I have just visited a firm that supplies handling equipment to builders of large injection moulding presses. The builders bolt it to their own machines, so it has to go on by crane in one piece. The firm wants a six-axis part removal robot that stands on top of the fixed platen, with a vacuum gripper for car bumpers. It would take 300 a year.

What they told me:

- Payload is 120 kg at the tool flange, gripper included. Reach is 3,700 mm from the first axis to the wrist centre.
- The wrist must get 2 m below the platen's top.
- The conveyor stands opposite the mould. The arm must make that half turn within 3 s at full reach and load, whichever way round the robot is mounted.
- It takes out one moulding a minute, in three shifts, and waits for most of each cycle.
- A bumper measures 1,400 mm across its wings, weighs up to 2 kg and comes out at up to 80 °C. It is held by its outer face. The control must know that it is held before the arm leaves.
- Bumper models change, so the gripper must be resettable with hand tools.
- The platen has eight M24 threads, at (±368, ±272) and (±272, ±368) mm from the first axis, and 20 mm locating holes at (±320, -320).
- The tool flange is ISO 9409-1-125-6-M10.
- The fixed base may take 1,000 x 1,050 mm of the platen. Robot and gripper may weigh 1,400 kg.
- Under ISO 10218-1, hard stops on the three main axes must catch the arm at full speed, load and reach.
- A separate cabinet supplies 400 V three-phase drives and 24 V. Air comes at 6 bar.
- No gear oil may reach the mouldings.

The designer's answer:

**What the platen and the reach ask for**

The load is 1,200 N at the flange. With the arm stretched out level, it hangs furthest from the shoulder, so I settle the shoulder's place first.

A shoulder straight above the first axis (J1) looks compact, but the arm has to reach down past the platen. With the shoulder 590 mm up and the lower arm 55° below level, the arm's underside would be only about 115 mm from the axis at platen height, inside a base that reaches out 415 mm. I therefore carry the shoulder 750 mm ahead on a long column. The links are then 1,350 and 1,600 mm, and 750 + 1,350 + 1,600 gives the 3,700 mm. The payload's lever about J2 also shrinks, from 3,915 to 3,165 mm. With the forearm hanging straight down, the wrist is at 590 - 1,350 x sin 55° - 1,600 = -2,116 mm.

**Carrying the weight at J2**

The payload asks 1,200 x 3.165 = 3,800 Nm of J2. I put the arm's own weight at about 6,000 Nm more, to be confirmed by weighing. A 28.6 Nm motor through 250:1 at 84% gives 6,000 Nm, so something must carry the rest. A counterweight of 4,200 Nm, half a metre behind the shoulder, would weigh 860 kg and break the mass limit. I use a hydropneumatic cylinder between the column's tail and a crank on the lower arm.

Its 63 mm bore and 40 mm rod leave an area of 1,861 mm². With the arm level, the 1.4 l accumulator stands at about 134 bar, so the rod pulls 25 kN on a lever of 168 mm: 4,200 Nm. Motor and cylinder together carry 10,200 Nm against some 9,800. At 250 bar the pull is 46.5 kN, which sets the eyes, the pins and the threads. The eyes turn on the pins in sealed spherical roller bearings.

**Keeping the forearm light**

A kilogram at the wrist costs 16 Nm at J3 and 29 Nm at J2. J3 is rated at 3,700 Nm and the payload takes 1,200 x 1.815 = 2,180, which leaves 1,520 for the forearm itself. I estimate that at 1,400.

Motors for J4 and J5 out at the wrist would be simple, but they weigh 10 kg each. Moving both from behind the elbow to the wrist would add 20 x 9.81 x 2.0 = 390 Nm, more than J3 has left. They stay behind the elbow and drive through two long shafts. At 130°/s J5's motor turns at 4,160 rpm. A steel tube 34 x 2 would whirl near 2,700 rpm at this length, so the shafts are carbon fibre with glued steel hubs. J6's smaller motor fits inside the wrist tube.

J4 has a spur stage and a hollow reducer, 3 x 59 = 177. J5's drive passes through J4 in a hollow shaft, turns a corner on mitre gears, and reaches its reducer by a belt in the cheek: 27/24 x 171 = 192. J6's shaft runs inside J5's and drives a 105:1 reducer through two mitre pairs with a belt between them. Rated torques are 1,100, 850 and 420 Nm. The wrist waits for most of the cycle, so I rate its reducers at a mean 5 rpm. J5 can hold 1,200 N at 0.71 m from its axis, and J6 at 0.35 m.

All six reducers are bought cycloidal units with their own main bearings, so the links need no main bearings of their own. Only J5 has a further support, a 61911 ball bearing on the cheek's side.

**Turning, and being caught**

I estimate that the stretched, loaded arm and J1's motor carry 7.1 kJ at 105°/s, an inertia of 4,230 kg m². J1's 7,800 Nm peak brings it to speed in 1.0 s, so a half turn takes 1.7 + 1.0 = 2.7 s. J1's ratio is 6 x 37 = 222. Its reducer is hollow, and its motor stands beside the axis, so that the cables can rise through the middle.

J1 turns 185° either way, more than a full turn in all, so a fixed stop would block it. A lug on the column drags a slider along a curved track until it meets a steel tube, which folds at about 80 kN over 105 mm: 8.4 kJ. Polyurethane blocks stop J2 and one side of J3. On its folding side J3 has no room for such a stroke, so an aluminium honeycomb block crushes there at a steady 120 kN. All of them are renewed after a crash.

J2 may go 55° below level, and meets its lower buffer at 57°. In a crash the buffer yields 50 mm at a radius of 239 mm, or 12°, which takes the arm to 69°. With a limit of 70° the arm would pass the connector box lid by only about 7 mm at its buffer, and a crash would drive it into a box with 400 V inside. The limit is higher by those 12° and 3° more, as a thick casting or a soft buffer can use up the 7 mm.

**Castings for 300 a year**

Base, column and lower arm are ductile iron. Forearm housing, wrist tube, fork, tilt housing and belt cover are aluminium A356. All are sand-cast round cores. Welded links could carry the load, but the lower arm steps sideways, widens at the shoulder and carries two hubs and three stop lugs. One pattern forms all that, and 300 a year keeps it in use. The process asks for about 2° of draft, about 4 mm of stock on most milled faces, and walls of about 14 mm in iron and 12 mm in the forearm. Wrist shafts and most cylinder parts are turned, spur gears hobbed and case-hardened, and flat covers and the cable bracket laser-cut.

**Holding a bumper**

Eight 50 mm FKM cups, good for 160 °C, hold the moulding: four on the front and two on each wing. At -0.65 bar each pulls 128 N, against a weight of 20 N. Cups fixed at the wings would scrape them on the way in, so the side cups ride on vacuum cylinders. They pass more than 13 mm clear and run out until they seal. Each of the two ejectors serves four cups and has a vacuum switch that confirms the grip. The frame is 30 mm aluminium tube in slit clamps, so a hex key resets it.

**Cables and hoses**

The harness rises through J1 in a conduit, follows the column, loops round J2 and runs along the lower arm to the elbow. The gripper's hose and signal leads cross J4 in one free loop. At 350° they wind round the fork at a radius of 183 mm over a span of 740 mm, so they need √(1,118² + 740²) = 1,341 mm. I give them 1,350. But the two ties stand 16° apart, so one limit winds 366° and needs 1,383 mm at that radius. The winding can lie on the slimmer wrist tube, though, at a radius of about 112 mm, and then about 1,200 mm is enough.

**Building and servicing it**

The J1 reducer goes into the column, then the base onto the reducer. Lower arm and forearm follow. The wrist is built on a bench and arrives with its drive shafts fixed, and the elbow motors then plug into their hubs. The balancer is pinned on and charged afterwards. For craning, two threads in the base and one on the column's shoulder take hoist rings. Each joint has a pair of reamed holes for a zeroing gauge, and the J5 belt is tensioned through a port in its cover.

**Check against the brief**

- Reach: met, 3,700 mm. Depth: met, 2.12 m against 2 m.
- Payload: to be tested. On my estimate of the arm's weight, and with the load centred at the flange, J3 has about 3% in hand. J2 has 4% with the arm level, but only about 1% with the forearm level and the lower arm raised 20 to 30°. The arm must be weighed with its thicker fork, and lightened if it exceeds my estimate.
- Half turn: range met, as 370° in all takes in every mounting. Time: 2.7 s of 3 by calculation, but on an estimated inertia, so it has to be timed at full reach and load.
- Duty: not met until the fork's root is thicker, and then to be tested.
- Bumper: width met, as the side cups seal 1,400 mm apart; temperature met, 160 °C against 80. All eight cups hold the outer face. Grip signal and hand resetting are provided.
- Platen pattern and tool flange: met, with M24 bolts at (±368, ±272) and (±272, ±368) mm, 20 mm pins at (±320, -320), and six M10 on 125 mm.
- Base: met, about 842 x 942 mm over feet and cover screws, of 1,000 x 1,050. Mass: about 1,250 kg by estimate, to be weighed.
- Craning in one piece: provided for, to be tried at the first lift.
- Hard stops: to be tested. At J2's lower end a crash takes the arm to 55 + 2 + 12 = 69° below level, short of the connector box. J2's buffer takes 4.6 kJ against 4.5, J3's 2.5 against 2.2, and the crush block 2.0 against 1.8.
- Supplies: met, with 400 V motors, 24 V brakes and valves, and ejectors for 6 bar.
- Oil: to be tested. Lip seals, O-rings and sealant close the gear rooms towards the belts and the outside.

Some weak spots stay open, and one of these, the fork's root, must go before any robot is released, and the model below still has it. The gripper's loop can hang some 625 mm off the J4 axis, so paths in the press must leave room, and with J5 near 90° the gripper can brush it. It needs a guide that keeps it clear, which isn't in the model yet. The conduit under the base bends on about 72 mm, where 96 is usual. Its route must be widened, or a conduit made for 72 mm chosen, and it then needs a life test. I estimate about 50 MPa where the fork's drum meets its root at J5's peak, and just over 60 with a heavy side load as well. The casting endures 55 to 60 MPa reversed, so the fork needs a fatigue test. Its root must be thickened first, as a crack there could drop the gripper; how much has to be worked out, and each kilogram takes 28 of J2's last 100 Nm or so. The rim of the forearm's motor floor may hold a shrink void, so the first castings are X-rayed there, and the mould's feeding must change if they show one.

design.py (build123d, millimetres) builds the pieces and their assembly, and ends with product, the parts list, where each made piece names the folder of its shop programs. Its other words: bodies: what moves as one, the first standing still; joins: how the copies of a body hold; joints: a tree, each at 0 in the pose drawn; stops: copies that meet at the end of a range; loops: pins that close a linkage; couples: gears, screws, belts and cables; followers: pushed along until they touch; order: each copy with the way it comes from, and how far; show: about six seconds of the product at work; stands: false if it is held, hung or bolted down; mounted: what a wall, door or bench holds; pushed: stays until it is moved on; yearly: how many are made in a year; spec: the ratings, loads, sizes and flows of such a product; drives: what moves each axis; tools: tool points with their payload; harnesses: wires and cables with their ends, holds and runs, cut to length. Part 1 of 6:

FILE: design.py
"""Shelf-mounted six-axis part removal robot, 120 kg at 3,700 mm, with a vacuum gripper for bumpers."""

import math
from bisect import bisect
from functools import cache
from itertools import accumulate
from typing import NamedTuple

from build123d import *


class Screws(NamedTuple):
    """A screwed joint: places in the joint face, thread, screw length and the thickness that is clamped."""
    places: tuple
    size: int
    length: int
    grip: float

    @property
    def depth(self):
        return self.length - self.grip + 2 * PITCH[self.size]


class Round(NamedTuple):
    """A turned shape along z: steps (diameter, up to z) outside and inside, grooves (diameter, from z, to z), and the edges (diameter, z) that lead a seal on."""
    start: float
    outside: tuple
    inside: tuple = ()
    grooves: tuple = ()
    recesses: tuple = ()
    edge: float = 0.5
    leads: tuple = ()

    @property
    def end(self):
        return self.outside[-1][1]

    @property
    def d(self):
        return max(d for d, _ in self.outside)


class Reducer(NamedTuple):
    """A cycloidal reducer. z = 0 is the back of its flange, and z points to the output."""
    body: float
    back: float
    flange: float
    front: float
    output: float
    face: float
    bore: float
    case_screws: Screws
    output_screws: Screws

    @property
    def seat(self):
        return self.back + 4

    @property
    def play(self):
        return WIDE_PLAY if self.body > 200 else 2 * PLAY


class Gear(NamedTuple):
    module: float
    teeth: int
    start: float
    end: float

    @property
    def radius(self):
        return self.module * self.teeth / 2

    @property
    def tip(self):
        return self.module * (self.teeth + 2)


class Key(NamedTuple):
    """A parallel key, DIN 6885 A, and the depth of its seat."""
    width: float
    height: float
    length: float
    sunk: float

    def top(self, d):
        return d / 2 - self.sunk + self.height


class Belt(NamedTuple):
    """An AT5 belt drive along x. The belt goes on slack, and a flanged roller inside it takes up the rest. The pulleys start at z = lift."""
    teeth: tuple
    centres: float
    width: float
    face: float
    lift: float
    roller: tuple
    screw_length: int

    @property
    def screw(self):
        return Screws((polar(ECCENTRIC, 0, self.roller),), 6, self.screw_length, self.lift + self.face - 6)


class Stop(NamedTuple):
    """End stops about a joint's z: at either angle a lug of the lower arm meets a buffer on a flank of the abutment between them."""
    radii: tuple
    levels: tuple
    lug: float
    buffer: float
    angles: tuple

    def flank(self, side, r, z):
        reach = self.lug / 2 + self.buffer + (z - self.levels[0]) * math.tan(math.radians(DRAFT))
        return Vector(r, side * reach, z).rotate(Axis.Z, self.angles[side < 0])

    @property
    def seats(self):
        r, z = sum(self.radii) / 2, sum(self.levels) / 2
        spots = [(side, self.flank(side, r, z), self.flank(side, r + 1, z), self.flank(side, r, z + 1)) for side in (1, -1)]
        return [Plane(middle, outer - middle, side * (outer - middle).cross(higher - middle)) for side, middle, outer, higher in spots]


def polar(radius, angle, centre=(0, 0)):
    return centre[0] + radius * math.cos(math.radians(angle)), centre[1] + radius * math.sin(math.radians(angle))


def ring(d, count, first=0, centre=(0, 0)):
    return tuple(polar(d / 2, first + 360 * k / count, centre) for k in range(count))


def corners(x, y):
    return (x, y), (-x, y), (-x, -y), (x, -y)


def from_below(places):
    return [(x, -y) for x, y in places]


def up(z, x=0, y=0):
    return Plane((x, y, z), (1, 0, 0), (0, 0, 1))


def down(z, x=0, y=0):
    return Plane((x, y, z), (1, 0, 0), (0, 0, -1))


def ahead(x, y=0, z=0):
    return Plane((x, y, z), (0, 0, -1), (1, 0, 0))


def behind(x, y=0, z=0):
    return Plane((x, y, z), (0, 0, -1), (-1, 0, 0))


def near(y, x=0, z=0):
    return Plane((x, y, z), (1, 0, 0), (0, -1, 0))


def far(y, x=0, z=0):
    return Plane((x, y, z), (1, 0, 0), (0, 1, 0))


def aimed(at, place, target):
    """The face with its origin at place, and its x toward target."""
    origin = at.from_local_coords(place)
    return Plane(origin, at.from_local_coords(target) - origin, at.z_dir)


# ---------------------------------------------------------------- Standards
PITCH = {3: 0.5, 4: 0.7, 5: 0.8, 6: 1, 8: 1.25, 10: 1.5, 12: 1.75, 16: 2, 20: 2.5, 24: 3}
CLEARANCE = {3: 3.4, 4: 4.5, 5: 5.5, 6: 6.6, 8: 9, 10: 11, 12: 13.5, 16: 17.5, 20: 22, 24: 25}
HEAD = {3: 5.5, 4: 7, 5: 8.5, 6: 10, 8: 13, 10: 16, 12: 18, 16: 24, 20: 30}  # ISO 4762
COUNTERBORE = {4: 8, 5: 10, 6: 11, 8: 15, 10: 18, 12: 20, 16: 26, 20: 33}
CENTRE = ((0, 0),)
# Cap screws are class 12.9. They, the set screws and the threads of the balancer go in with threadlocker; stop pins and pivot pins with retaining compound.
PLAY, WIDE_PLAY, TIGHT, LEAD, BACKLASH, KEY_GAP, FINE_PITCH, PIN_DEPTH = 0.04, 0.12, 0.01, 0.5, 0.1, 0.3, 2, 12
DRAFT, STOCK, PAD_MARGIN, PAD_CORNER = 2, 4, 2, 11
PIN_SLOT = 2  # a dowel that only stops a piece from turning stands in a slot, this much longer than wide
PLUG, PLUG_PITCH, PLUG_LENGTH, PLUG_THREAD, PLUG_THROUGH = 12, 1.5, 10, 14, 20  # DIN 906 oil plug
SHORT_KEY, LONG_KEY = Key(6, 4, 16, 2.5), Key(6, 4, 25, 2.5)  # DIN 6885-3
MOTOR_KEY, SMALL_KEY, QUILL_KEY = Key(6, 6, 25, 3.5), Key(4, 4, 20, 2.5), Key(4, 4, 32, 2.5)  # DIN 6885-1
WRIST_SHAFT = 20
JOURNAL = WRIST_SHAFT + TIGHT
CLIP_GROOVE, CLIP_SLOT, CLIP_THICK, CLIP_OUTSIDE = 19, 1.3, 1.2, 24  # DIN 471, 20 mm
B6002, B6004, B6804, B6305, B61911, B22207 = (15, 32, 9), (20, 42, 12), (20, 32, 7), (25, 62, 17), (55, 80, 13), (35, 72, 28)
SEAT_6305, SEAT_61911, SEAT_22207 = (outside - 2 * TIGHT for _, outside, _ in (B6305, B61911, B22207))  # N7
SEAT_6002, SEAT_6004, SEAT_6804, PINION_SEAT = (outside + TIGHT for _, outside, _ in (B6002, B6004, B6804, B61911))  # H6: these outer rings slide
END_FLOAT = 0.1
SEAL_TRACK = 26
SEAL_LEAD = 1.25, 2.5  # DIN 3760 lead-in cone: its rise and its length
SHAFT_SEAL, INPUT_SEAL, HOLLOW_SEAL, STEM_SEAL, TILT_SEAL = (SEAL_TRACK, 37, 7), (SEAL_TRACK, 42, 6), (24, 32, 4), (12, 16, 3), (55, 72, 8)  # bore, outside, width
STEM, STEM_BORE = STEM_SEAL[0] - 0.02, 13

# ---------------------------------------------------------------- Axes
SHOULDER_X, SHOULDER_Z, ARM_LENGTH, ELBOW_OFFSET, FOREARM_LENGTH, FLANGE_X = 750, 590, 1350, 41, 1600, 215
J1_ANGLE, J2_ANGLE, J3_ANGLE, J4_ANGLE, J5_ANGLE, J6_ANGLE = 90, 70, 114.5, -67.3, 41.6, 21.5  # at J1 = 0 the arm points away from the connector box
J1_LIMITS, J2_LIMITS, J3_LIMITS = (-185, 185), (-55, 120), (-120, 155)  # J2's lower buffer, flattened, still keeps the arm off the connector box
J4_LIMITS, J5_LIMITS, J6_LIMITS = (-350, 350), (-125, 125), (-350, 350)
ADAPTER_ANGLE, OVERTRAVEL = 45, 2

# ---------------------------------------------------------------- Motors: z = 0 is the flange, z points along the shaft
MAIN_FRAME, MAIN_PILOT, MAIN_PILOT_DEPTH, MAIN_SHAFT, MAIN_SHAFT_END = 180, 114.3, 10, 35, 58
J1_MOTOR_LENGTH = 320
ARM_MOTOR_LENGTH = 245  # J2 and J3
MAIN_KEY, MAIN_KEY_TOP = 10, 20.5
MAIN_SCREWS = Screws(ring(200, 4, 45), 12, 35, 18)
MAIN_SOCKETS = (112, 20, -190), (112, -22, -190)  # power, resolver
WRIST_FRAME, WRIST_PILOT, WRIST_PILOT_DEPTH, MOTOR_SHAFT, MOTOR_SHAFT_END = 110, 95, 5, 19, 40
ELBOW_MOTOR_LENGTH, J6_MOTOR_LENGTH = 275, 200
WRIST_MOTOR_SCREWS = Screws(ring(130, 4, 45), 8, 30, 12)
ELBOW_SOCKETS = (72, 0, -40), (72, 0, -78)
J6_SOCKETS = (-17, 0, -218), (17, 0, -218)
INPUT_GEAR = Round(10, ((52, 70), (28, 185)), ((MAIN_SHAFT, MAIN_SHAFT_END), (9, 142), (15, 185)))
SEALING_WASHER = Round(0, ((14, 1),), ((8.2, 1),), edge=0.1)  # DIN 7603

# ---------------------------------------------------------------- Reducers
R1 = Reducer(384, 40, 440, 80, 330, 90, 132, Screws(ring(412, 16, 11.25), 12, 55, 35), Screws(ring(280, 12, 15), 16, 55, 30))
R2 = Reducer(340, 45, 395, 108, 290, 125, 30, Screws(ring(368, 24, 7.5), 12, 55, 35), Screws(ring(200, 18), 16, 70, 44))
R3 = Reducer(255, 40, 295, 80, 225, 90, 30, Screws(ring(276, 16, 11.25), 10, 50, 28), Screws(ring(190, 18), 12, 60, 40))
R4 = Reducer(150, 35, 184, 30, 130, 36, 52.2, Screws(ring(168, 12, 15), 8, 30, 14), Screws(ring(92, 10), 10, 80, 60))
R5 = R4._replace(back=31, front=34, face=40, bore=30.2, case_screws=R4.case_screws._replace(length=25, grip=11))
R6 = Reducer(118, 32, 148, 24, 104, 30, 30.2, Screws(ring(134, 12, 15), 6, 25, 12), Screws(ring(58, 10), 8, 25, 11))
SPIGOT, SPIGOT_DEPTH = 74, 5
J1_FACE_RING, WRIST_FACE_RING, FACE_SQUEEZE = (230, 3), (110, 2.5), 0.2  # O-rings in the output faces: bore, cord
INPUT_BEARING, J1_INPUT = (-20, -10), 180

# ---------------------------------------------------------------- Base
BASE_HALF, BASE_CUT, FOOT_TOP, RIM_TOP, BASE_TOP, IRON_WALL = 415, 130, 28, 64, 170, 14
DOME_FOOT, DOME_HEAD = (400, 335, 150), (290, 270, 150)  # half length, half width, corner cut
WELL, DECK_UNDER, DECK_TOP, NOTCH_HALF = 470, 90, 126, 112
J1_SEAT = 210
J1_FACE = J1_SEAT - R1.face
BASE_WINDOW = (254, -236), (350, -196), (350, -62), (254, -92)
ANCHORS = Screws((*corners(368, 272), *corners(272, 368)), 24, 100, 34)  # through base and foot, 34 into the platen
ANCHOR_WASHER = Round(0, ((44, 4),), ((25, 4),), edge=0.1)  # ISO 7089, M24
FOOT_RADIUS = math.hypot(320, 320)
FOOT_WIDTH, FOOT_LENGTH = 110, 210
FOOT_PIN, FOOT_PIN_LENGTH, FOOT_PIN_SUNK = 20, 80, 28  # one round and one flattened pin stand in feet and platen and locate the base
FOOT_HOLES = (0, math.hypot(48, 48)), (0, -math.hypot(48, 48))
BASE_PINS = ring(2 * FOOT_RADIUS, 4, 45)[2:]
# Lifting threads take swivel hoist rings, which come off for work. The robot is craned at J1 = 90, J2 = 120 and J3 = 155 degrees, from a spreader
# with chains to the base's first two and to the column's boss; its centre of gravity then lies between the three
BASE_LIFTS = Screws(((205, -375), (-320, 320), (-205, -375), (320, 320)), 20, 35, 0)
LIFT, SMALL_LIFT, LIFT_SEAT = BASE_LIFTS._replace(places=CENTRE, length=30), Screws(CENTRE, 16, 27, 0), {20: 50, 16: 38}
BAY_HALF, BAY_START, BAY_END, BAY_TOP = 230, 255, 508, 150
HAND_HOLE = 110, 112  # in the bay's rear wall, for laying the harness: half width, top
HAND_COVER, HAND_COVER_DROP, HAND_COVER_SCREWS = (280, 106), 72, Screws(corners(128, 40), 6, 10, 3)
BASE_TIE = 225, 70  # keeps the harness off the platen: y, z
# J1's trailing stop: the column's lug drags a slider along a curved track behind the column, until it meets a buffer at 187 degrees either way
TRACK_RADIUS, TRACK_TOP, TRACK_WIDTH, TRACK_DEPTH, TRACK_WALL, TRACK_END = 290, 186, 56, 48, 20, 25
SLIDER_HALF, SLIDER_TRAVEL = 13, 20  # degrees
SLIDER_END, SLIDER_PLAY, HORN, HORN_TOP, HORN_SLOT = 5, 0.2, (60, 28), 240, 32
J1_LUG = (205, 318), (-32, 32)
# Each buffer is a soft steel tube that folds up in the track at about 80 kN, and is renewed after a crash. Its 105 mm of stroke take 8.4 kJ;
# the arm, stretched out with 120 kg at 105 degrees a second, brings 7.1 kJ with its motor
J1_BUFFER, J1_BUFFER_WALL, J1_BUFFER_LENGTH, J1_BUFFER_MITRES = 35, 3, 150, (15, 11)
BUFFER_PIN, BUFFER_PIN_LENGTH, BUFFER_PINS = 6, 45, ((J1_BUFFER_LENGTH - 15, 0),)
TRACK_SCREWS = Screws(tuple(polar(TRACK_RADIUS + side, angle, (0, -TRACK_RADIUS)) for side in (38, -38) for angle in range(30, 151, 10)), 10, 35, 12)
CABLE_TUBE = Round(-12, ((132, 0), (100 - PLAY, 222)), ((90, 222),), ((95, 13, 17),), edge=1)
TUBE_SCREWS = Screws(ring(118, 4, 45), 6, 25, 12)
TUBE_BUSH = Round(-12, ((CABLE_TUBE.inside[0][0] + 0.1, 0), (98, 8)), ((82, 8),))  # guards the harness at each mouth
TUBE_SEAL = 100, 120, 12
NOTCH_END, SUMP, SUMP_DEPTH, SUMP_Y, DRAIN_Z = -205, 50, 18, -82, 108

# ---------------------------------------------------------------- Connector box, about the middle of its underside
# The box is short and low enough for the lower arm, fully down, to swing past the lid's rear corners
BOX_Y, BOX_LENGTH, BOX_WIDTH, BOX_HEIGHT, SHEET, BEND_RADIUS = 425, 450, 150, 113, 2, 2
LID_SKIRT, LID_PLAY, GASKET, GASKET_SQUEEZED = 20, 2.5, 6, 4
BOX_SCREWS = Screws(corners(205, 60), 6, 12, SHEET)
CORNER_GAP, CORNER_RELIEF, STANDOFF_HOLE = 0.3, 2, 4.2  # the corners are closed with seam sealer
WASHER = Round(0, ((12, 1.6),), ((6.4, 1.6),), edge=0.1)  # ISO 7089, M6
EARTH_SCREW, EARTH_STUD = Screws(((130, 55),), 6, 16, SHEET + WASHER.end), Screws(((10, -52),), 5, 12, SHEET)
GLAND_HOLE, BUNDLE, J1_CONDUIT, ARM_BUNDLE, J6_BUNDLE = 60, 28, 48, 38, 10
GLAND_SCREWS = Screws(((-42, 0), (42, 0)), 6, 20, 8)
BOX_GLAND_SCREWS = GLAND_SCREWS._replace(grip=GLAND_SCREWS.grip + SHEET)
BOARD_X, BOARD_LENGTH, BOARD_WIDTH, BOARD_THICK, STANDOFF = -135, 160, 100, 1.6, 10
BOARD_HOLES = *corners(75, 45), (-15, 45), (-15, -45)
BOARD_PLUGS = *((x, y) for y in (41, -38) for x in (50, 25, 0)), (-32, 41)
MOTOR_SOCKET_Z, MOTOR_SOCKET_CUT, MOTOR_SOCKET_HOLES = 72, (108, 35), corners(65, 16)  # size 24B bulkhead housing
SMALL_SOCKET_Z, DATA_SOCKET, TOOL_SOCKET, AIR_INLET = 26, (42, 20), (0, 16), (-42, 16)  # y, thread

# ---------------------------------------------------------------- Column: rows are x, bottom, top, far side, near side, fullness
COLUMN_ROWS = ((-368, 425, 630, -132, 120, 3.4), (-160, 305, 657, -160, 138, 4.2),
               (0, 268, 678, -172, 145, 4.6), (170, 272, 704, -176, 145, 4.6), (300, 332, 724, -176, 138, 4.4),
               (480, 384, 756, -162, 60, 4.2), (640, 392, 786, -128, 18, 4.2), (790, 386, 794, -116, 14, 4.2))
COLUMN_ROOM = ((-352, 478, 578, -40, 36, 3), (-335, 452, 604, -98, 88, 3), (-275, 436, 620, -121, 108, 3.4),
               (-160, 328, 643, -146, 124, 4),
               (0, 283, 664, -158, 131, 4.4), (170, 287, 690, -162, 131, 4.4), (300, 348, 710, -162, 124, 4.2),
               (480, 399, 742, -148, 44, 4), (640, 406, 772, -114, 8, 4))
TAIL_ROUND = 70
SKIRT = (0, 208.5), (248, 208.5), (248, 226), (240, 234), (226, 242), (214, 258), (210, 294), (192, 312), (110, 326), (0, 326)
GUSSET_X, GUSSET = 158, ((100, 15, 308, 94), (178, 10, 222, 8))  # a rib from skirt to body on each side: y, half thickness, middle z, half height
HEAD_D, J2_SEAT_D, J2_SEAT_Y, J2_MOTOR_Y, J2_MOTOR_SEAT = 430, 412, 40, 125, 256
SCOOP = (385, 470), (492, 446), (566, 356), (1100, 300), (1100, 860), (590, 850), (488, 732), (385, 690)
SCOOP_WALL = (371, 459), (478, 434), (478, 0), (1500, 0), (1500, 1200), (371, 1200)
OVAL_X, OVAL_LENGTH, OVAL_WIDTH = 118, 500, 232
GEAR_ROOM, GEAR_ROOF, COLUMN_FLOOR, J1_MOTOR_Z, PINION_WAY = 376, 292, 312, 410, 72
PINION_BEARING, PINION_MOUTH = 80, 90  # the pinion's own bearing below the motor's flange, and the cored way down to it
J1_PINION, J1_WHEEL = Gear(2.5, 18, 125, 154), Gear(2.5, 108, 0, 25)
J1_MOTOR_X = J1_PINION.radius + J1_WHEEL.radius
J1_WHEEL_Z = 258
PINION_NECK = PINION_BEARING + B61911[2] + 1
J1_PINION_BLANK = Round(10, ((52, PINION_BEARING - 6), (60, PINION_BEARING), (B61911[0] + TIGHT, PINION_NECK), (J1_PINION.tip, J1_PINION.end)),
                        ((MAIN_SHAFT, MAIN_SHAFT_END), (9, 122), (15, J1_PINION.end)),
                        grooves=((36, PINION_NECK, J1_PINION.start),), recesses=((43, 52, MAIN_SHAFT_END),), edge=0.2)
J1_WHEEL_BLANK = Round(0, ((J1_WHEEL.tip, J1_WHEEL.end),), ((140, J1_WHEEL.end),))
J1_WHEEL_SCREWS = Screws(ring(162, 6), 8, 30, 16)
COLUMN_GLAND = -20, 182, 585
PLUG_WINDOW = 110, 64
J2_CLAMP = 540, 161, 455
COLUMN_TIES = (300, 184, 500),
COLUMN_LIFT, LIFT_BOSS = (590, 195, 680), 56
COLUMN_TOP_LIFTS = (-230, 30, 636), (408, 30, 737)  # for the bare casting
J1_PLUGS = (-60, 275), (120, 275)  # direction, height
J2_PLUGS = ring(300, 2, 90)
J2_LUGS = 10, 280
J2_STOP = Stop((204, 274), (-32, 68), 60, 90, (J2_LUGS[0] + J2_LIMITS[1] + OVERTRAVEL, J2_LUGS[1] + J2_LIMITS[0] - OVERTRAVEL))
BUFFER_SCREWS = Screws(((-18, 0), (18, 0)), 8, 20, 6)
ABUTMENT_WEB, LUG_WEB = ((482, 498), (470, 700)), ((229, 249), (-60, 44))  # carry a blow through the hollow to the opposite wall

# ---------------------------------------------------------------- Lower arm: x from J2 to J3, z toward the near side
# Rows are x, front edge, rear edge, inner face, outer face, front bevel, rear bevel.
ARM_PARTING = 158
ARM_ROWS = ((-186, -40, 50, 84, 186, 8, 8), (-174, -78, 88, 76, 194, 12, 12), (-150, -122, 132, 72, 196, 16, 16),
            (-110, -186, 184, 72, 196, 26, 18), (-60, -266, 212, 72, 196, 36, 18), (-15, -318, 212, 72, 196, 40, 18),
            (45, -320, 176, 72, 196, 30, 22), (145, -308, 116, 76, 197, 24, 50), (290, -286, 84, 100, 232, 24, 112),
            (480, -256, 76, 128, 276, 24, 128), (700, -218, 92, 130, 292, 24, 112), (950, -180, 116, 139, 290, 24, 108),
            (1170, -164, 150, 141, 280, 22, 70), (1280, -167, 166, 141, 276, 22, 32), (1350, -168, 168, 141, 276, 22, 22),
            (1415, -155, 155, 141, 276, 22, 22), (1465, -122, 122, 141, 276, 26, 26), (1498, -79, 79, 141, 266, 24, 24),
            (1514, -36, 36, 142, 236, 10, 10))
ARM_ROOM_FROM, ARM_ROOM_TO = -150, 1465
HUB_INNER, HUB_OUTER, ELBOW_OUTER = 74, 195, 275
HUB_FACE = R2.face - J2_SEAT_Y
J3_SEAT = 80
ELBOW_FACE = J3_SEAT + R3.face
HUB_POCKET, HUB_EYE, HUB_RELIEF, HUB_COVER, HUB_COVER_THICK = 234, 130, 156, 266, 4
HUB_COVER_SCREWS = Screws(ring(250, 6), 5, 12, HUB_COVER_THICK)
ARM_LIFTS = (420, 74), (790, 96)  # x, y: in the rear edge, either side of the centre of gravity
ARM_LIFT_FLAT, ARM_LIFT_LEVELS = 40, (118, 218)
ARM_PAD = 600, -75, 122
BRACKET_SHEET, BRACKET_RADIUS, BRACKET_WIDTH, BRACKET_HEIGHT, BRACKET_STEP, BRACKET_END = 8, 12, 76, 277, 72, 18
BRACKET_NOTCH, BRACKET_NOTCH_Y = 250, 131  # clears the forearm when it overruns into its crush block
BRACKET_SCREWS = Screws(((0, -24), (0, 24)), 8, 20, BRACKET_SHEET)

# ---------------------------------------------------------------- Balancer: z from the rear pivot along the rod
PIVOT_X, PIVOT_Z, BALANCER_Y, PIVOT_FACE, PIVOT_SEAT = -300, 545, -228, 200, 80
PIVOT_PAD, PIVOT_PAD_FACE = 160, 88  # thickens the wall behind the rear pivot
CRANK = polar(168, 102)
PIVOT_PIN = Round(-50, ((40 + 0.05, 0), (54, 6), (42, 14), (B22207[0] + TIGHT, 41.9)))
PIVOT_SCREW = Screws(CENTRE, 12, 25, 5.1)
RETAINING_PLATE = Round(0, ((44, 5),), ((CLEARANCE[12], 5),))
BORE, ROD, JACKET_THREAD, EYE_WIDTH, EYE_SHOULDER = 63, 40, 95, 44, 66
GUIDE_THICK, GUIDE_GAP, PISTON_GUIDE, ROD_GUIDE = 1.5, 0.4, 5.6, 9.7  # ISO 10766 guide rings: the metal's play, and the grooves' widths
CYLINDER_HEAD = Round(-52, ((120, 112), (JACKET_THREAD, 136), (BORE + 0.05, 152)), grooves=((91, 112, 116), (58, 142, 146)), edge=1.5)
JACKET_END, LINER_END, JACKET_BAND = 596, 572, (415, 505)
JACKET = Round(112, ((105, JACKET_BAND[0]), (114, JACKET_BAND[1]), (105, JACKET_END)),
               ((96, 120), (JACKET_THREAD, 140), (93, 568), (JACKET_THREAD, 588), (96, JACKET_END)), recesses=((96, 138, 144), (96, 564, 570)))
LINER = Round(136, ((75, LINER_END),), ((BORE, LINER_END),), edge=1)
PISTON_SEAL, ROD_SEAL, ROD_WIPER, SEAL_GROOVE = (52, BORE), (ROD, 51), (ROD, 46.8), 4.2  # ISO 7425: inside, outside
CYLINDER_GLAND = Round(556, ((BORE - PLAY, LINER_END), (JACKET_THREAD, JACKET_END), (105, 622), (70, 646)), ((ROD + GUIDE_GAP, 646),), ((91, 592, JACKET_END),),
                       ((ROD_SEAL[1], 616, 616 + SEAL_GROOVE), (ROD_WIPER[1], 636, 636 + SEAL_GROOVE), *((ROD + 2 * GUIDE_THICK, z, z + ROD_GUIDE) for z in (562, 600))), 1.5)
# At the crank's dead centre, which lies beyond J2's flattened buffer, the piston is still 3 short of the ports and 11 short of the gland.
LINER_PORT, OIL_WAY, OIL_WAY_RADIUS, HEAD_FLAT, HEAD_TONGUE = 551, 6, 40, 56, 50
ACCUMULATOR_Z, ACCUMULATOR_THREAD, ACCUMULATOR_SEAT, ACCUMULATOR_STUD = 78, 18, 40, 12
ACCUMULATOR_PORT = ACCUMULATOR_THREAD, 1.5, 16, 28  # thread, pitch, its depth, the hole's depth
FILL_Z, FILL_SEAT, FILL_PORT, FILL_STUD = 84, 22, (10, 1, 11, 18), 8  # the gauge has the same port
ROD_LENGTH = 724  # the rod and its piston count back from the eye
EYE_D, EYE_NECK, EYE_SHANK = 100, 50, 85
PISTON_FACE, ROD_PILOT, PILOT_START, ROD_NECK, ROD_THREAD = -674, 28, -690, -112, 24
PISTON_RING, BACK_UP, PILOT_GROOVE = (24, 2.5), 1.4, (-685, -680.3)  # ISO 3601-2, with the back-up ring on the vented side
ROD_UNDERCUTS, UNDERCUT_RADIUS = ((21, PILOT_START - 6, PILOT_START), (21, -EYE_SHANK, 6 - EYE_SHANK)), 1  # DIN 76
# Piston and eye are tightened to 300 Nm against the rod's flats: 69 kN of preload, for a pull of 46.5 kN at most
ROD_FLATS, ROD_FLATS_Z, PISTON_HOLES = 32, (-108, -88), ring(43, 2)
PISTON_ROD = Round(-ROD_LENGTH, ((ROD_THREAD, PILOT_START), (ROD_PILOT - PLAY, PISTON_FACE), (ROD - PLAY, ROD_NECK), (37, -EYE_SHANK), (ROD_THREAD, -53)),
                   grooves=((PISTON_RING[0], *PILOT_GROOVE), *ROD_UNDERCUTS), edge=1.2, leads=((ROD - PLAY, ROD_NECK),))
PISTON = Round(-ROD_LENGTH, ((BORE - GUIDE_GAP, PISTON_FACE),), ((ROD_THREAD, PILOT_START - 2), (ROD_PILOT, PISTON_FACE)),
               ((PISTON_SEAL[0], -701, SEAL_GROOVE - 701), *((BORE - PLAY - 2 * GUIDE_THICK, z, z + PISTON_GUIDE) for z in (-718, -686))), leads=((ROD_PILOT, PISTON_FACE),))
EYE_GROOVE, EYE_SLOT, EYE_CLIP_THICK, EYE_CLIP_BORE = 75, 2.65, 2.5, 64  # DIN 472, 72 mm

# ---------------------------------------------------------------- Forearm: x along J4, z toward the near side
FOREARM_ROWS = ((-254, -168, 168, -84, 84, 5), (-215, -172, 170, -88, 86, 4.6), (-110, -160, 180, -98, 78, 4.2),
                (20, -150, 186, -104, 76, 4), (130, -142, 170, -106, 82, 3.6), (270, -130, 146, -108, 94, 3),
                (450, -119, 128, -112, 112, 2.4), (660, -119, 121, -118, 118, 2.1), (883, -124, 124, -124, 124, 2))
MOTOR_PLATE_X, FOREARM_END, ALLOY_WALL, FOREARM_MOUTH = -250, 880, 12, 194
MOTOR_BAND = (-240, -4), (-228, 9), (-200, 9), (-182, -6)  # the raised rim of the motor plate: x, and how far it stands out
BARREL, J3_MOTOR_Z, J3_WALL = 330, -115, 22
J3_SEAL = 28, 47, 7
J3_LUG, J3_LUG_WEB = 158, ((199, 215), (-90, 40))
J3_STOP = Stop((152, 262), (97, 137), 50, 84, (J3_LUG + J3_LIMITS[1] + OVERTRAVEL, J3_LUG + J3_LIMITS[0] - OVERTRAVEL))
J3_BUFFER_PLAY, CRUSH_LEAD = 2, 4  # the crush block on the folding side is that much longer than the buffer
TOP_LUGS, TOP_LUG_Y, TOP_LUG_SCREW = (-226, 120), 212, Screws(CENTRE, 10, 16, 0)  # for loads that ride on the forearm
FAR_PAD = -122
J3_CLAMP = 0, 176, -155
FOREARM_GLAND = 700
FOREARM_TIES = (150, -50, 60), (-130, -95, 0), (420, 40, 0), (820, 40, 0)  # x, y, heading

# ---------------------------------------------------------------- Wrist drive: z along J4 from the back of the bearing plate
PLATE_X, TUBE_D, PLATE_D, PLATE_THICK = 1216, 210, 200, 20
J4_PINION, J4_WHEEL = Gear(1.5, 25, 23, 45), Gear(1.5, 75, 0, 18)
SHAFT_Y = J4_PINION.radius + J4_WHEEL.radius
J4_WHEEL_Z, GEAR_FLOOR, J4_SEAT = 25, 48, 100
TUBE_START = FOREARM_END - PLATE_X
TUBE_SPIGOT, TUBE_FLANGE, TUBE_LEDGE, TUBE_NOTCH, TUBE_NOTCH_Y = 204, 250, 152, 48, 72
WRIST_TUBE_SCREWS = Screws(ring(228, 12, 15), 8, 35, 16)
CASE_SCREWS = Screws(tuple(p for p in ring(172, 12) if abs(p[0]) > 1), 8, 55, 38)
PLATE_SCREWS = Screws(ring(172, 2, 15), 6, 25, 13)
PLATE_PIN, PLATE_PIN_LENGTH, TUBE_PIN = polar(86, 165), 40, polar(114, 90)  # dowels that keep the drive shafts in line with their motors
GEAR_CASE = Round(10, ((TUBE_D, 126),), ((PLATE_D, PLATE_THICK), (120, GEAR_FLOOR), (112, 63), (R4.body, J4_SEAT), (187, 126)))
PINION_ROOM, J4_PORT, J4_PORT_Z = 44, 55, 55.5
LANTERN_LENGTH, LANTERN_BORE, LANTERN_SEAT, LANTERN_SPIGOT, LANTERN_SLOT = 106, 64, 72, 2.5, (76, 60)
LANTERN_PILOT = LANTERN_SEAT - 2 * PLAY
# The plate closes the gear case on a film of flange sealant, which is left off
PLATE_BEARING, PLATE_LIP, PLATE_LIP_BORE = 3, 1.5, 36
BEARING_PLATE = Round(0, ((PLATE_D - WIDE_PLAY, PLATE_THICK),),
                      ((LANTERN_SEAT, PLATE_BEARING), (SEAT_6004, PLATE_BEARING + B6004[2] + END_FLOAT), (HOLLOW_SEAL[1], PLATE_THICK)))
LANTERN_SCREWS = WRIST_MOTOR_SCREWS._replace(length=130, grip=WRIST_MOTOR_SCREWS.grip + LANTERN_LENGTH)
BELT_PITCH, BELT_BACK, ROLLER, ROLLER_FLANGE, ROLLER_HUB, ECCENTRIC = 5, 1.5, 30, 33, 22, 4  # AT5; the eccentric's swing takes up about 4 mm of belt
INPUT_BELT = Belt((27, 24), SHAFT_Y, 32, 36, 0, (37, 14), 40)
INPUT_END, INPUT_SHOULDER, PULLEY_END = -73, -41, -1
PULLEY_Z = PULLEY_END - INPUT_BELT.face
INPUT_STUB = (MOTOR_SHAFT - 0.02, INPUT_SHOULDER), (JOURNAL, PLATE_LIP + B6004[2])
INPUT_TIP = (19, GEAR_FLOOR), (B6002[0] + TIGHT, GEAR_FLOOR + B6002[2])
PULLEY_CLIPS = (CLIP_GROOVE, PULLEY_Z - CLIP_SLOT, PULLEY_Z), (CLIP_GROOVE, PULLEY_END, PULLEY_END + CLIP_SLOT)
INPUT_LEAD = (SEAL_TRACK, INPUT_STUB[-1][1]),
J4_SHAFT = Round(INPUT_END, (*INPUT_STUB, (SEAL_TRACK, J4_PINION.start), (J4_PINION.tip, J4_PINION.end), *INPUT_TIP), edge=0.3, leads=INPUT_LEAD)
J5_SHAFT = Round(INPUT_END, (*INPUT_STUB, (SEAL_TRACK, J4_PINION.end), *INPUT_TIP), grooves=PULLEY_CLIPS, edge=0.3, leads=INPUT_LEAD)
J4_WHEEL_BLANK = Round(0, ((J4_WHEEL.tip, J4_WHEEL.end),), ((45, J4_WHEEL.end),))
J4_KEY, J4_KEY_TOP = 10, 24.5
SHAFT_TUBE, SHAFT_WALL, GLUE_GAP = 34, 2, 0.15
SHAFT_HUB = Round(0, ((SHAFT_TUBE, 26), (SHAFT_TUBE - 2 * SHAFT_WALL - GLUE_GAP, 46)), ((MOTOR_SHAFT, 46),), edge=1)
HUB_SET_SCREW, HUB_SET_Z, COUPLING = 6, 10, 36
COUPLING_SET_Z = -88
REAR_HUB_Z, FRONT_HUB_Z = MOTOR_PLATE_X + 6 - PLATE_X, INPUT_SHOULDER - 1
SHAFT_TUBE_LENGTH = FRONT_HUB_Z - REAR_HUB_Z - 2 * SHAFT_HUB.outside[0][1]

# ---------------------------------------------------------------- Wrist: x along J4 and z along J5, about the wrist centre
WRIST_Z = FOREARM_LENGTH - PLATE_X
NECK_X = J4_SEAT + R4.face - WRIST_Z
NECK, DRUM, GAP_HALF, TILT_HALF, CHEEK_FACE, DRUM_FACE = 126, 206, 71, 68, 90, -141
J5_SEAT = -TILT_HALF - R5.face
J5_CROSS, J6_CROSS, BEVEL_WAY = -187.5, -117.5, 57
FORK_PORT, NOSE_PORT = (-152, 44), (106, 63)  # oil plugs of the fork's bevel room and of the J6 reducer: x, y
CHEEK = (J5_CROSS, 0, 60), (0, 0, 84)  # x, y and radius of its ends
ROOT_ROWS = ((-236, -52, 56, -46, 46, 2.4), (-205, -56, 100, -46, 46, 3.5), (-165, -64, 116, -44, 44, 4.1),
             (-130, -92, 120, -41, 41, 4.1), (-76, -116, 120, -38, 38, 4.1))
# The haunch carries J5's torque from the drum into the root. Rows are x, top, half waist, shoulder, half width, bottom.
HAUNCH_ROWS = ((-226, 0, 40, -24, 46, -46), (-180, 0, 43, -46, 55, -74), (-140, -4, 41, -63, 67, -102), (-105, -8, 38, -72, 78, -128),
               (-78, -40, 30, -72, 87, -139), (-46, -68, 24, -72, 96, -139), (-12, -74, 24, -78, 100, -128))
BEVEL_MODULE, BEVEL_TEETH, BEVEL_FRONT, BEVEL_BACK = 2.5, 20, 19, 37
SHAFT_TIP = 16
SHIM = Round(BEVEL_BACK - 0.5, ((28, BEVEL_BACK),), ((WRIST_SHAFT + 0.1, BEVEL_BACK),), edge=0.1)  # DIN 988, chosen to set each mitre gear's mesh
CARTRIDGE_SEAT, CARTRIDGE_END, CARTRIDGE_FLATS = 55, 100, 60
INNER_BELT, OUTER_BELT = CARTRIDGE_END, 128
GEAR_SHOULDER, SHAFT_SEAL_GAP = BEVEL_BACK + B6004[2], 3
CARTRIDGE, LONG_CARTRIDGE = (Round(BEVEL_BACK, ((CARTRIDGE_SEAT - 0.02, CHEEK_FACE), (84, CARTRIDGE_END), *nose),
                                   ((SEAT_6004, GEAR_SHOULDER), (SHAFT_SEAL[1], pulley - B6004[2] - END_FLOAT), (SEAT_6004, pulley)), ((50, 79, 83),))
                             for pulley, nose in ((INNER_BELT, ()), (OUTER_BELT, ((52, OUTER_BELT),))))
CARTRIDGE_SCREWS = Screws(tuple(polar(35, a) for a in (65, 115, 245, 295)), 5, 16, 4.5)
J5_BELT = Belt((44, 44), -J5_CROSS, 25, 28, OUTER_BELT - CHEEK_FACE, (62, 40), 70)
J6_BELT = Belt((36, 36), -J6_CROSS, 16, 22, INNER_BELT - CHEEK_FACE, (58, 30), 35)
FRONT_CLIP = CLIP_GROOVE, BEVEL_FRONT - CLIP_SLOT, BEVEL_FRONT
INNER_BELT_END, OUTER_BELT_END = INNER_BELT + J6_BELT.face, OUTER_BELT + J5_BELT.face
J6_CROSS_SHAFT = Round(SHAFT_TIP, ((JOURNAL, GEAR_SHOULDER), (SEAL_TRACK, INNER_BELT - B6004[2]), (JOURNAL, INNER_BELT_END + 3)),
                       ((STEM_BORE, INNER_BELT_END), (STEM_SEAL[1], INNER_BELT_END + 3)), (FRONT_CLIP, (CLIP_GROOVE, INNER_BELT_END, INNER_BELT_END + CLIP_SLOT)),
                       edge=0.3, leads=((SEAL_TRACK, INNER_BELT - B6004[2]),))
J5_CROSS_SHAFT = Round(SHAFT_TIP, ((JOURNAL, GEAR_SHOULDER), (SEAL_TRACK, OUTER_BELT - B6004[2]), (JOURNAL, OUTER_BELT_END + 3)),
                       (), (FRONT_CLIP, (CLIP_GROOVE, OUTER_BELT_END, OUTER_BELT_END + CLIP_SLOT)), edge=0.3, leads=((SEAL_TRACK, OUTER_BELT - B6004[2]),))
QUILL_TIP, STEM_TIP = J5_SEAT - 4, MOTOR_SHAFT_END + 2 - LANTERN_LENGTH
J5_QUILL = Round(QUILL_TIP, ((STEM, 125.5), (24, OUTER_BELT), (JOURNAL, OUTER_BELT_END + B6804[2])), edge=0.3, leads=((STEM, QUILL_TIP),))
J5_APEX, J6_APEX = WRIST_Z + J5_CROSS, WRIST_Z + J6_CROSS
NECK_BEARING, NOSE_BEARING = NECK_X - SPIGOT_DEPTH, -89
# The nose bearing, a 6002 between shoulders and circlips, locates the J6 centre shaft both ways; the shaft's stem slides in the motor's coupling
NOSE_FLOOR, NOSE_RELIEF = NOSE_BEARING + B6002[2], (24, 3.5)
NOSE_CLIP, NOSE_SLOT = (14.3, 1, 18.5), 1.1  # DIN 471, 15 mm
SEAT_CLIP = 27.3, CLIP_THICK, 33.7  # DIN 472, 32 mm
# A drawn cup needle bearing in the hollow shaft's nose carries the centre shaft behind its mitre gear: seat N7, stem h6 and case-hardened
HK1210, HOLLOW_TIP = (12, 16, 10), J5_APEX - 5
NEEDLE_Z, NEEDLE_SEAT, NEEDLE_TRACK = HOLLOW_TIP - HK1210[2], HK1210[1] - 2 * TIGHT, HK1210[0] - TIGHT
NOSE_BOSS = (0, -100), (25, -100), (22, -81), (13, -71.5), (0, -70.5)
J5_HOLLOW_SHAFT = Round(PULLEY_Z - 3, ((JOURNAL, PLATE_BEARING + B6004[2]), (HOLLOW_SEAL[0], WRIST_Z + NECK_BEARING - 1), (B6305[0] + TIGHT, WRIST_Z + NECK_BEARING + B6305[2]),
                                       (31, J5_APEX - BEVEL_BACK), (JOURNAL, HOLLOW_TIP)),
                        ((STEM_SEAL[1], PULLEY_Z), (STEM_BORE, NEEDLE_Z), (NEEDLE_SEAT, HOLLOW_TIP)),
                        (*PULLEY_CLIPS, (CLIP_GROOVE, J5_APEX - BEVEL_FRONT, J5_APEX - BEVEL_FRONT + CLIP_SLOT)), edge=0.3, leads=((HOLLOW_SEAL[0], PLATE_BEARING + B6004[2]),))
J6_CENTRE_SHAFT = Round(STEM_TIP, ((NEEDLE_TRACK, J6_APEX - 41), (24, J6_APEX - BEVEL_BACK), (JOURNAL, J6_APEX - SHAFT_TIP), (18, WRIST_Z + NOSE_BEARING),
                                   (B6002[0] + TIGHT, WRIST_Z + NOSE_FLOOR + 2.5)), (),
                        ((CLIP_GROOVE, J6_APEX - BEVEL_FRONT, J6_APEX - BEVEL_FRONT + CLIP_SLOT),
                         (NOSE_CLIP[0], WRIST_Z + NOSE_FLOOR, WRIST_Z + NOSE_FLOOR + NOSE_SLOT)), edge=0.3, leads=((NEEDLE_TRACK, STEM_TIP),))
COVER_TOP, COVER_WALL, COVER_ROOF, COVER_TIE_X = 169, 6, 162, -40
COVER_PORT = 28, 7  # the J5 belt is tensioned through it, once the cover carries the quill
COVER_SCREWS = Screws(((-236, 0), (-179, 51), (-179, -51), (-20, 70), (-20, -70), (73.5, 0)), 6, 50, 38)
COVER_PINS, COVER_PIN = ((-85, 62), (46, -57)), 6
COVER_BOSS, COVER_BOSSES = 32, ((-244, 0), (81.5, 0), (-86, 70), (51, -63), *((x, side * y) for x, y in ((-180, 59), (-21, 78)) for side in (1, -1)))
DRUM_CAP = Round(-10, ((187 - 0.1, 0), (DRUM, 9), (176, 15)), ((170, 3),), ((182, -7, -3),), edge=1)
DRUM_CAP_SCREWS = Screws(ring(196, 6), 4, 16, 9)
TILT_BARREL, TILT_ROOM, J6_SEAT = 120, 66, 157
TILT_NOSE = (0, 0), (47, 0), (48, 72), (56, 96), (72, 118), (76, 130), (76, J6_SEAT + 3), (0, J6_SEAT + 3)
TILT_BEARING, TILT_THROAT, QUILL_WAY = 40, 64, 14
# The J6 input shaft's 6305 stands between shoulders and circlips. The circlips take the mitre gear's thrust, so each groove is placed by its loaded flank
INPUT_CLIP = 23.9, CLIP_THICK, 30  # DIN 471, 25 mm
THROAT_CLIP, THROAT_SLOT = (54, 2, 65), 2.15  # DIN 472, 62 mm
INPUT_CLIP_X, THROAT_CLIP_X, INPUT_END_GAP = TILT_BEARING - CLIP_THICK, TILT_BEARING + B6305[2], 1
TILT_SEAL_DEPTH = TILT_SEAL[2] + 1

# ---------------------------------------------------------------- Tool flange, ISO 9409-1-125-6-M10: z = 0 is its face
TOOL_FLANGE = Round(-32, ((160 - PLAY, 0),), ((R6.output, -28), (36, -8), (80, 0)), edge=1)
TOOL_SCREWS = Screws(ring(125, 6), 10, 30, 16)
TOOL_PIN, TOOL_PIN_D = polar(62.5, 90), 10

# ---------------------------------------------------------------- Gripper: x forward from the flange's centre, z up
ADAPTER_DISC = Round(-6, ((80 - PLAY, 0), (160, TOOL_SCREWS.grip)), ((36, TOOL_SCREWS.grip),))
WEB_Y, WEB_THICK, WEB_HALF = 24, 10, 66
GRIP_PLATE_X, GRIP_PLATE_THICK, GRIP_PLATE_LENGTH, GRIP_PLATE_HEIGHT = 270, 10, 520, 320
GRIP_PLATE_HOLES, GRIP_PLATE_HOLE = ((-70, -60), (70, -60)), 50

FRAME_TUBE, FRAME_WALL, CLAMP_BAR, CLAMP_OFFSET, CLAMP_EAR, CLAMP_SLIT = 30, 2, 40, 32, 30, 2
CLAMP_SCREW = Screws(CENTRE, 6, 30, 14)
CLAMP_SCREW_OFFSET = 22
RAIL_X = GRIP_PLATE_X + GRIP_PLATE_THICK + CLAMP_BAR / 2
RAIL_Z, RAIL_LENGTH, RAIL_CLAMP_Y = 135, 1820, 230
RAIL_CLAMP_SCREWS = Screws(((-11, -24), (11, -24)), 6, 40, 31)
RAIL_CLAMP_FOOT = 33
POST_Y, POST_LENGTH, REACH_Y, REACH_START, REACH_LENGTH, REACH_POST_X = 670, 400, 805, 265, 670, 630
FRONT_CUP_Y, SIDE_CUP_X = 360, 815
CUP, CUP_HEIGHT, PLUNGER_LENGTH = 50, 24, 40
FRAME_BORE, STEM_SEAT, STEM_SEAT_DEPTH = FRAME_TUBE - 2 * FRAME_WALL, 27, 18
STEM_PLUG = Round(-16, ((STEM_SEAT + 0.05, 0), (FRAME_TUBE, 24)))
TUBE_CAP = Round(-10, ((FRAME_BORE + 0.5, 0), (FRAME_TUBE, 1.5)), ((24, 0),), edge=0.3)
PLUNGER_STUD, FITTING_STUD, FITTING_Z, FITTING_SEAT, FITTING_FLAT, VACUUM_WAY = Screws(CENTRE, 10, 10, 0), Screws(CENTRE, 5, 5, 0), 8, 13.5, 11, 20
BUMPER_X, BUMPER_HALF = 630, 700
CUP_SQUEEZE = 0.5
CUP_STACK = CUP_HEIGHT - CUP_SQUEEZE + PLUNGER_LENGTH + STEM_PLUG.end
LONG_STEM = Round(0, ((FRAME_TUBE, 280),), ((STEM_SEAT, STEM_SEAT_DEPTH), (FRAME_BORE, 280)), edge=0.3)
# The side cups ride on vacuum cylinders: they pass the wings 14 clear, and the vacuum runs them out until they seal
# An open side cup draws its air through the rod's throttle, which leaves -0.2 bar on the piston: 6 N against the spring's 3 N.
# One open cup keeps its ejector above -0.5 bar, so the vacuum switch reports a part only when all four have sealed.
SIDE_STROKE, SIDE_PISTON, SIDE_THROTTLE, SIDE_VENT = (-14, 5), (-20, -10), 2, 3
SIDE_CYLINDER = Round(-70, ((FRAME_TUBE, STEM_PLUG.end),), ((SIDE_VENT, SIDE_PISTON[0] + SIDE_STROKE[0]), (22, SIDE_PISTON[1] + SIDE_STROKE[1]), (15, 16), (12, STEM_PLUG.end)))
SIDE_TIP = STEM_PLUG.end + PLUNGER_LENGTH
SIDE_ROD = Round(SIDE_PISTON[0], ((22 - 2 * PLAY, SIDE_PISTON[1]), (12 - 2 * PLAY, SIDE_TIP - 22), (22, SIDE_TIP)),
                 ((0, 0), (4, SIDE_TIP - PLUNGER_STUD.depth), (PLUNGER_STUD.size, SIDE_TIP)))
EJECTOR_Y, EJECTOR_Z, EJECTOR, AIR_HOSE = 150, 30, (50, 130, 60), 8
WEB_TIE = 60, -55
EJECTOR_SCREWS = Screws(((0, -72), (0, 72)), 5, 12, 4)

# ---------------------------------------------------------------- Zeroing
# Each joint has a reamed hole in either link. A two-pin gauge enters both only with J1, J2 and J3 at 90 degrees and the wrist's axes at 0.
ZERO_HOLE, ZERO_DEPTH = 6, 8
ZERO_FACES = {"base": [near(NOTCH_END, 0, 78)],  # J1
              "column": [near(-SKIRT[1][0], 0, 218), down(SHOULDER_Z - HEAD_D / 2, SHOULDER_X, 62)],  # J1, J2
              "lower arm": [behind(ARM_ROWS[0][0], 0, 110), ahead(ARM_ROWS[-1][0], 0, 190)],  # J2, J3
              "forearm": [far(ELBOW_OFFSET + BARREL / 2, 0, 26)],  # J3
              "gear case": [behind(-TUBE_D / 2, 0, 88)],  # J4
              "fork": [down(-NECK / 2, NECK_X + 12), far(DRUM / 2, 0, -85)],  # J4, J5
              "tilt": [far(TILT_BARREL / 2, 0, -56), up(TILT_NOSE[-2][0], J6_SEAT - 12)],  # J5, J6
              "flange": [ahead(TOOL_FLANGE.d / 2, 0, -24)]}  # J6

# ---------------------------------------------------------------- Cable holders
CABLE_CLAMP, CABLE_CLAMP_SCREWS = (71, 30, 29), Screws(((0, -26), (0, 26)), 6, 65, 58)  # DIN 3015-1, group 5
TIE_SCREW, TIE_HEIGHT = Screws(CENTRE, 5, 10, 3), 12


# ================================================================ Features
def post(d, z0, z1, places=CENTRE, at=Plane.XY, draft=0, mode=Mode.ADD):
    """Round bosses or holes, d across at z1; with draft they widen toward z0."""
    root = d / 2 + abs(z1 - z0) * math.tan(math.radians(draft))
    way = Plane((0, 0, z0), (1, 0, 0), (0, 0, z1 - z0))
    one = Solid.make_cone(root, d / 2, abs(z1 - z0), way) if draft else Solid.make_cylinder(d / 2, abs(z1 - z0), way)
    add([at * Pos(*p) * one for p in places], mode=mode, clean=False)


def block(x, y, z, at=Plane.XY, mode=Mode.ADD):
    add(at * Solid.make_box(x[1] - x[0], y[1] - y[0], z[1] - z[0], Plane((x[0], y[0], z[0]))), mode=mode)


def spun(points, at=Plane.XY):
    """The outline (radius, z), revolved."""
    return at * Solid.revolve(Face(Wire.make_polygon([(r, 0, z) for r, z in points])), 360, Axis.Z)


def sink(at, outline, places):
    tool = spun(outline)
    add([at * Pos(*p) * tool for p in places], mode=Mode.SUBTRACT, clean=False)


def spot_face(at, d, places=CENTRE, above=12):
    post(d, 0, above, places, at, mode=Mode.SUBTRACT)


def pad_face(at, x, y, above=10):
    with BuildSketch(at) as outline:
        with Locations((sum(x) / 2, sum(y) / 2)):
            RectangleRounded(x[1] - x[0] + 2 * PAD_MARGIN, y[1] - y[0] + 2 * PAD_MARGIN, PAD_CORNER)
    extrude(outline.sketch, amount=above, mode=Mode.SUBTRACT, clean=False)


def drilled(at, d, depth, places=CENTRE):
    post(d, -depth, 1, places, at, mode=Mode.SUBTRACT)


def bored(at, d, depth, places=CENTRE):
    """A seat with a lead-in chamfer."""
    sink(at, [(0, -depth), (d / 2, -depth), (d / 2, -LEAD), (d / 2 + 2 * LEAD, LEAD), (0, LEAD)], places)


def pin_slot(at, d, depth):
    """A dowel's slot along x, with a lead-in chamfer."""
    with BuildSketch(at.offset(LEAD)) as mouth:
        SlotCenterToCenter(PIN_SLOT, d + 4 * LEAD)
    extrude(mouth.sketch, amount=-2 * LEAD, taper=45, mode=Mode.SUBTRACT, clean=False)
    with BuildSketch(at) as slot:
        SlotCenterToCenter(PIN_SLOT, d)
    extrude(slot.sketch, amount=-depth, mode=Mode.SUBTRACT, clean=False)


def threaded(at, size, pitch, depth, hole, places=CENTRE):
    core = (size - pitch) / 2
    sink(at, [(0, -hole), (core, -hole), (core, -depth), (size / 2, -depth), (size / 2, 1), (0, 1)], places)


def tapped(at, screws):
    pitch = PITCH[screws.size]
    threaded(at, screws.size, pitch, screws.depth, screws.depth + 2 * pitch, screws.places)


def cleared(at, screws, counterbore=0):
    """Clearance holes from the joint face up to the heads, and counterbores above them."""
    r, head = CLEARANCE[screws.size] / 2, COUNTERBORE.get(screws.size, 0) / 2
    top = [(r, screws.grip), (head, screws.grip), (head, screws.grip + counterbore)] if counterbore else [(r, screws.grip + 1)]
    sink(at, [(0, -1), (r, -1), *top, (0, top[-1][1])], screws.places)


def oil_port(at, depth, places=CENTRE):
    threaded(at.offset(3), PLUG, PLUG_PITCH, PLUG_THREAD + 3, depth + 3, places)


def pointed(at, d, depth, places=CENTRE):
    """A blind hole that ends in the drill's point."""
    sink(at, [(0, -depth - 0.3 * d), (d / 2, -depth), (d / 2, 1), (0, 1)], places)


def zero_holes(link):
    for face in ZERO_FACES[link]:
        pointed(face, ZERO_HOLE, ZERO_DEPTH)


def contour(shape, side):
    """Points (diameter, z) along the outside (1) or the inside (-1) of a turned shape, with its edges broken."""
    steps, points, z0 = shape.outside if side > 0 else shape.inside, [], shape.start
    if not steps or steps[-1][1] < shape.end:
        steps = (*steps, (0, shape.end))
    for k, (d, z1) in enumerate(steps):
        for z, way, other in ((z0, 1, k - 1), (z1, -1, k + 1)):
            rise = side * (d - steps[other][0]) / 2 if 0 <= other < len(steps) else math.inf
            drop, run = SEAL_LEAD if (d, z) in shape.leads else (shape.edge, shape.edge)
            points += [(d - side * 2 * drop, z), (d, z + way * run)][::way] if d and rise > drop else [(d, z)]
        z0 = z1
    return points


def turned(shape, at=Plane.XY):
    solid = spun([(d / 2, z) for d, z in contour(shape, 1) + contour(shape, -1)[::-1]])
    for d, z0, z1 in shape.grooves:
        solid -= spun([(d / 2, z0), (shape.d, z0), (shape.d, z1), (d / 2, z1)])
    for d, z0, z1 in shape.recesses:
        solid -= spun([(0, z0), (d / 2, z0), (d / 2, z1), (0, z1)])
    add(at * solid)


def key_seat(d, z, key):
    with BuildSketch(ahead(d / 2 - key.sunk, 0, z)) as slot:
        SlotOverall(key.length, key.width)
    extrude(slot.sketch, amount=key.height, mode=Mode.SUBTRACT)


def keyway(width, top, z0, z1):
    block((0, top + KEY_GAP), (-width / 2, width / 2), (z0, z1), mode=Mode.SUBTRACT)


def half_tooth(module, teeth, radius):
    """Half the angle, in degrees, that an involute tooth of 20 degrees spans at that radius."""
    involute = lambda a: math.tan(a) - a
    pitch, pressure = module * teeth / 2, math.radians(20)
    at_radius = math.acos(min(1, pitch * math.cos(pressure) / radius))
    return math.degrees((math.pi * module / 2 - BACKLASH) / 2 / pitch + involute(pressure) - involute(at_radius))


def toothed(flank, teeth, z):
    """A gear's outline from one flank, given as (radius, half angle) from root to tip."""
    edges = []
    for k in range(teeth):
        rise, fall, following = ([Vector(*polar(r, 360 * (k + step) / teeth + way * a), z) for r, a in flank] for step, way in ((0, -1), (0, 1), (1, -1)))
        edges += [Edge.make_spline(rise), Edge.make_line(rise[-1], fall[-1]), Edge.make_spline(fall[::-1]), Edge.make_line(fall[0], following[0])]
    return Wire(edges)


def hobbed(gear):
    # The flanks stay as hobbed and case-hardened, for want of a gear grinder
    radii = [gear.radius + gear.module * k for k in (-1.25, -0.9, -0.5, 0, 0.5, 1.1)]
    teeth = toothed([(r, half_tooth(gear.module, gear.teeth, r)) for r in radii], gear.teeth, gear.start)
    gaps = Face(Wire.make_circle(gear.tip / 2 + 2, up(gear.start)), [teeth])
    add(Solid.extrude(gaps, (0, 0, gear.end - gear.start)), mode=Mode.SUBTRACT)
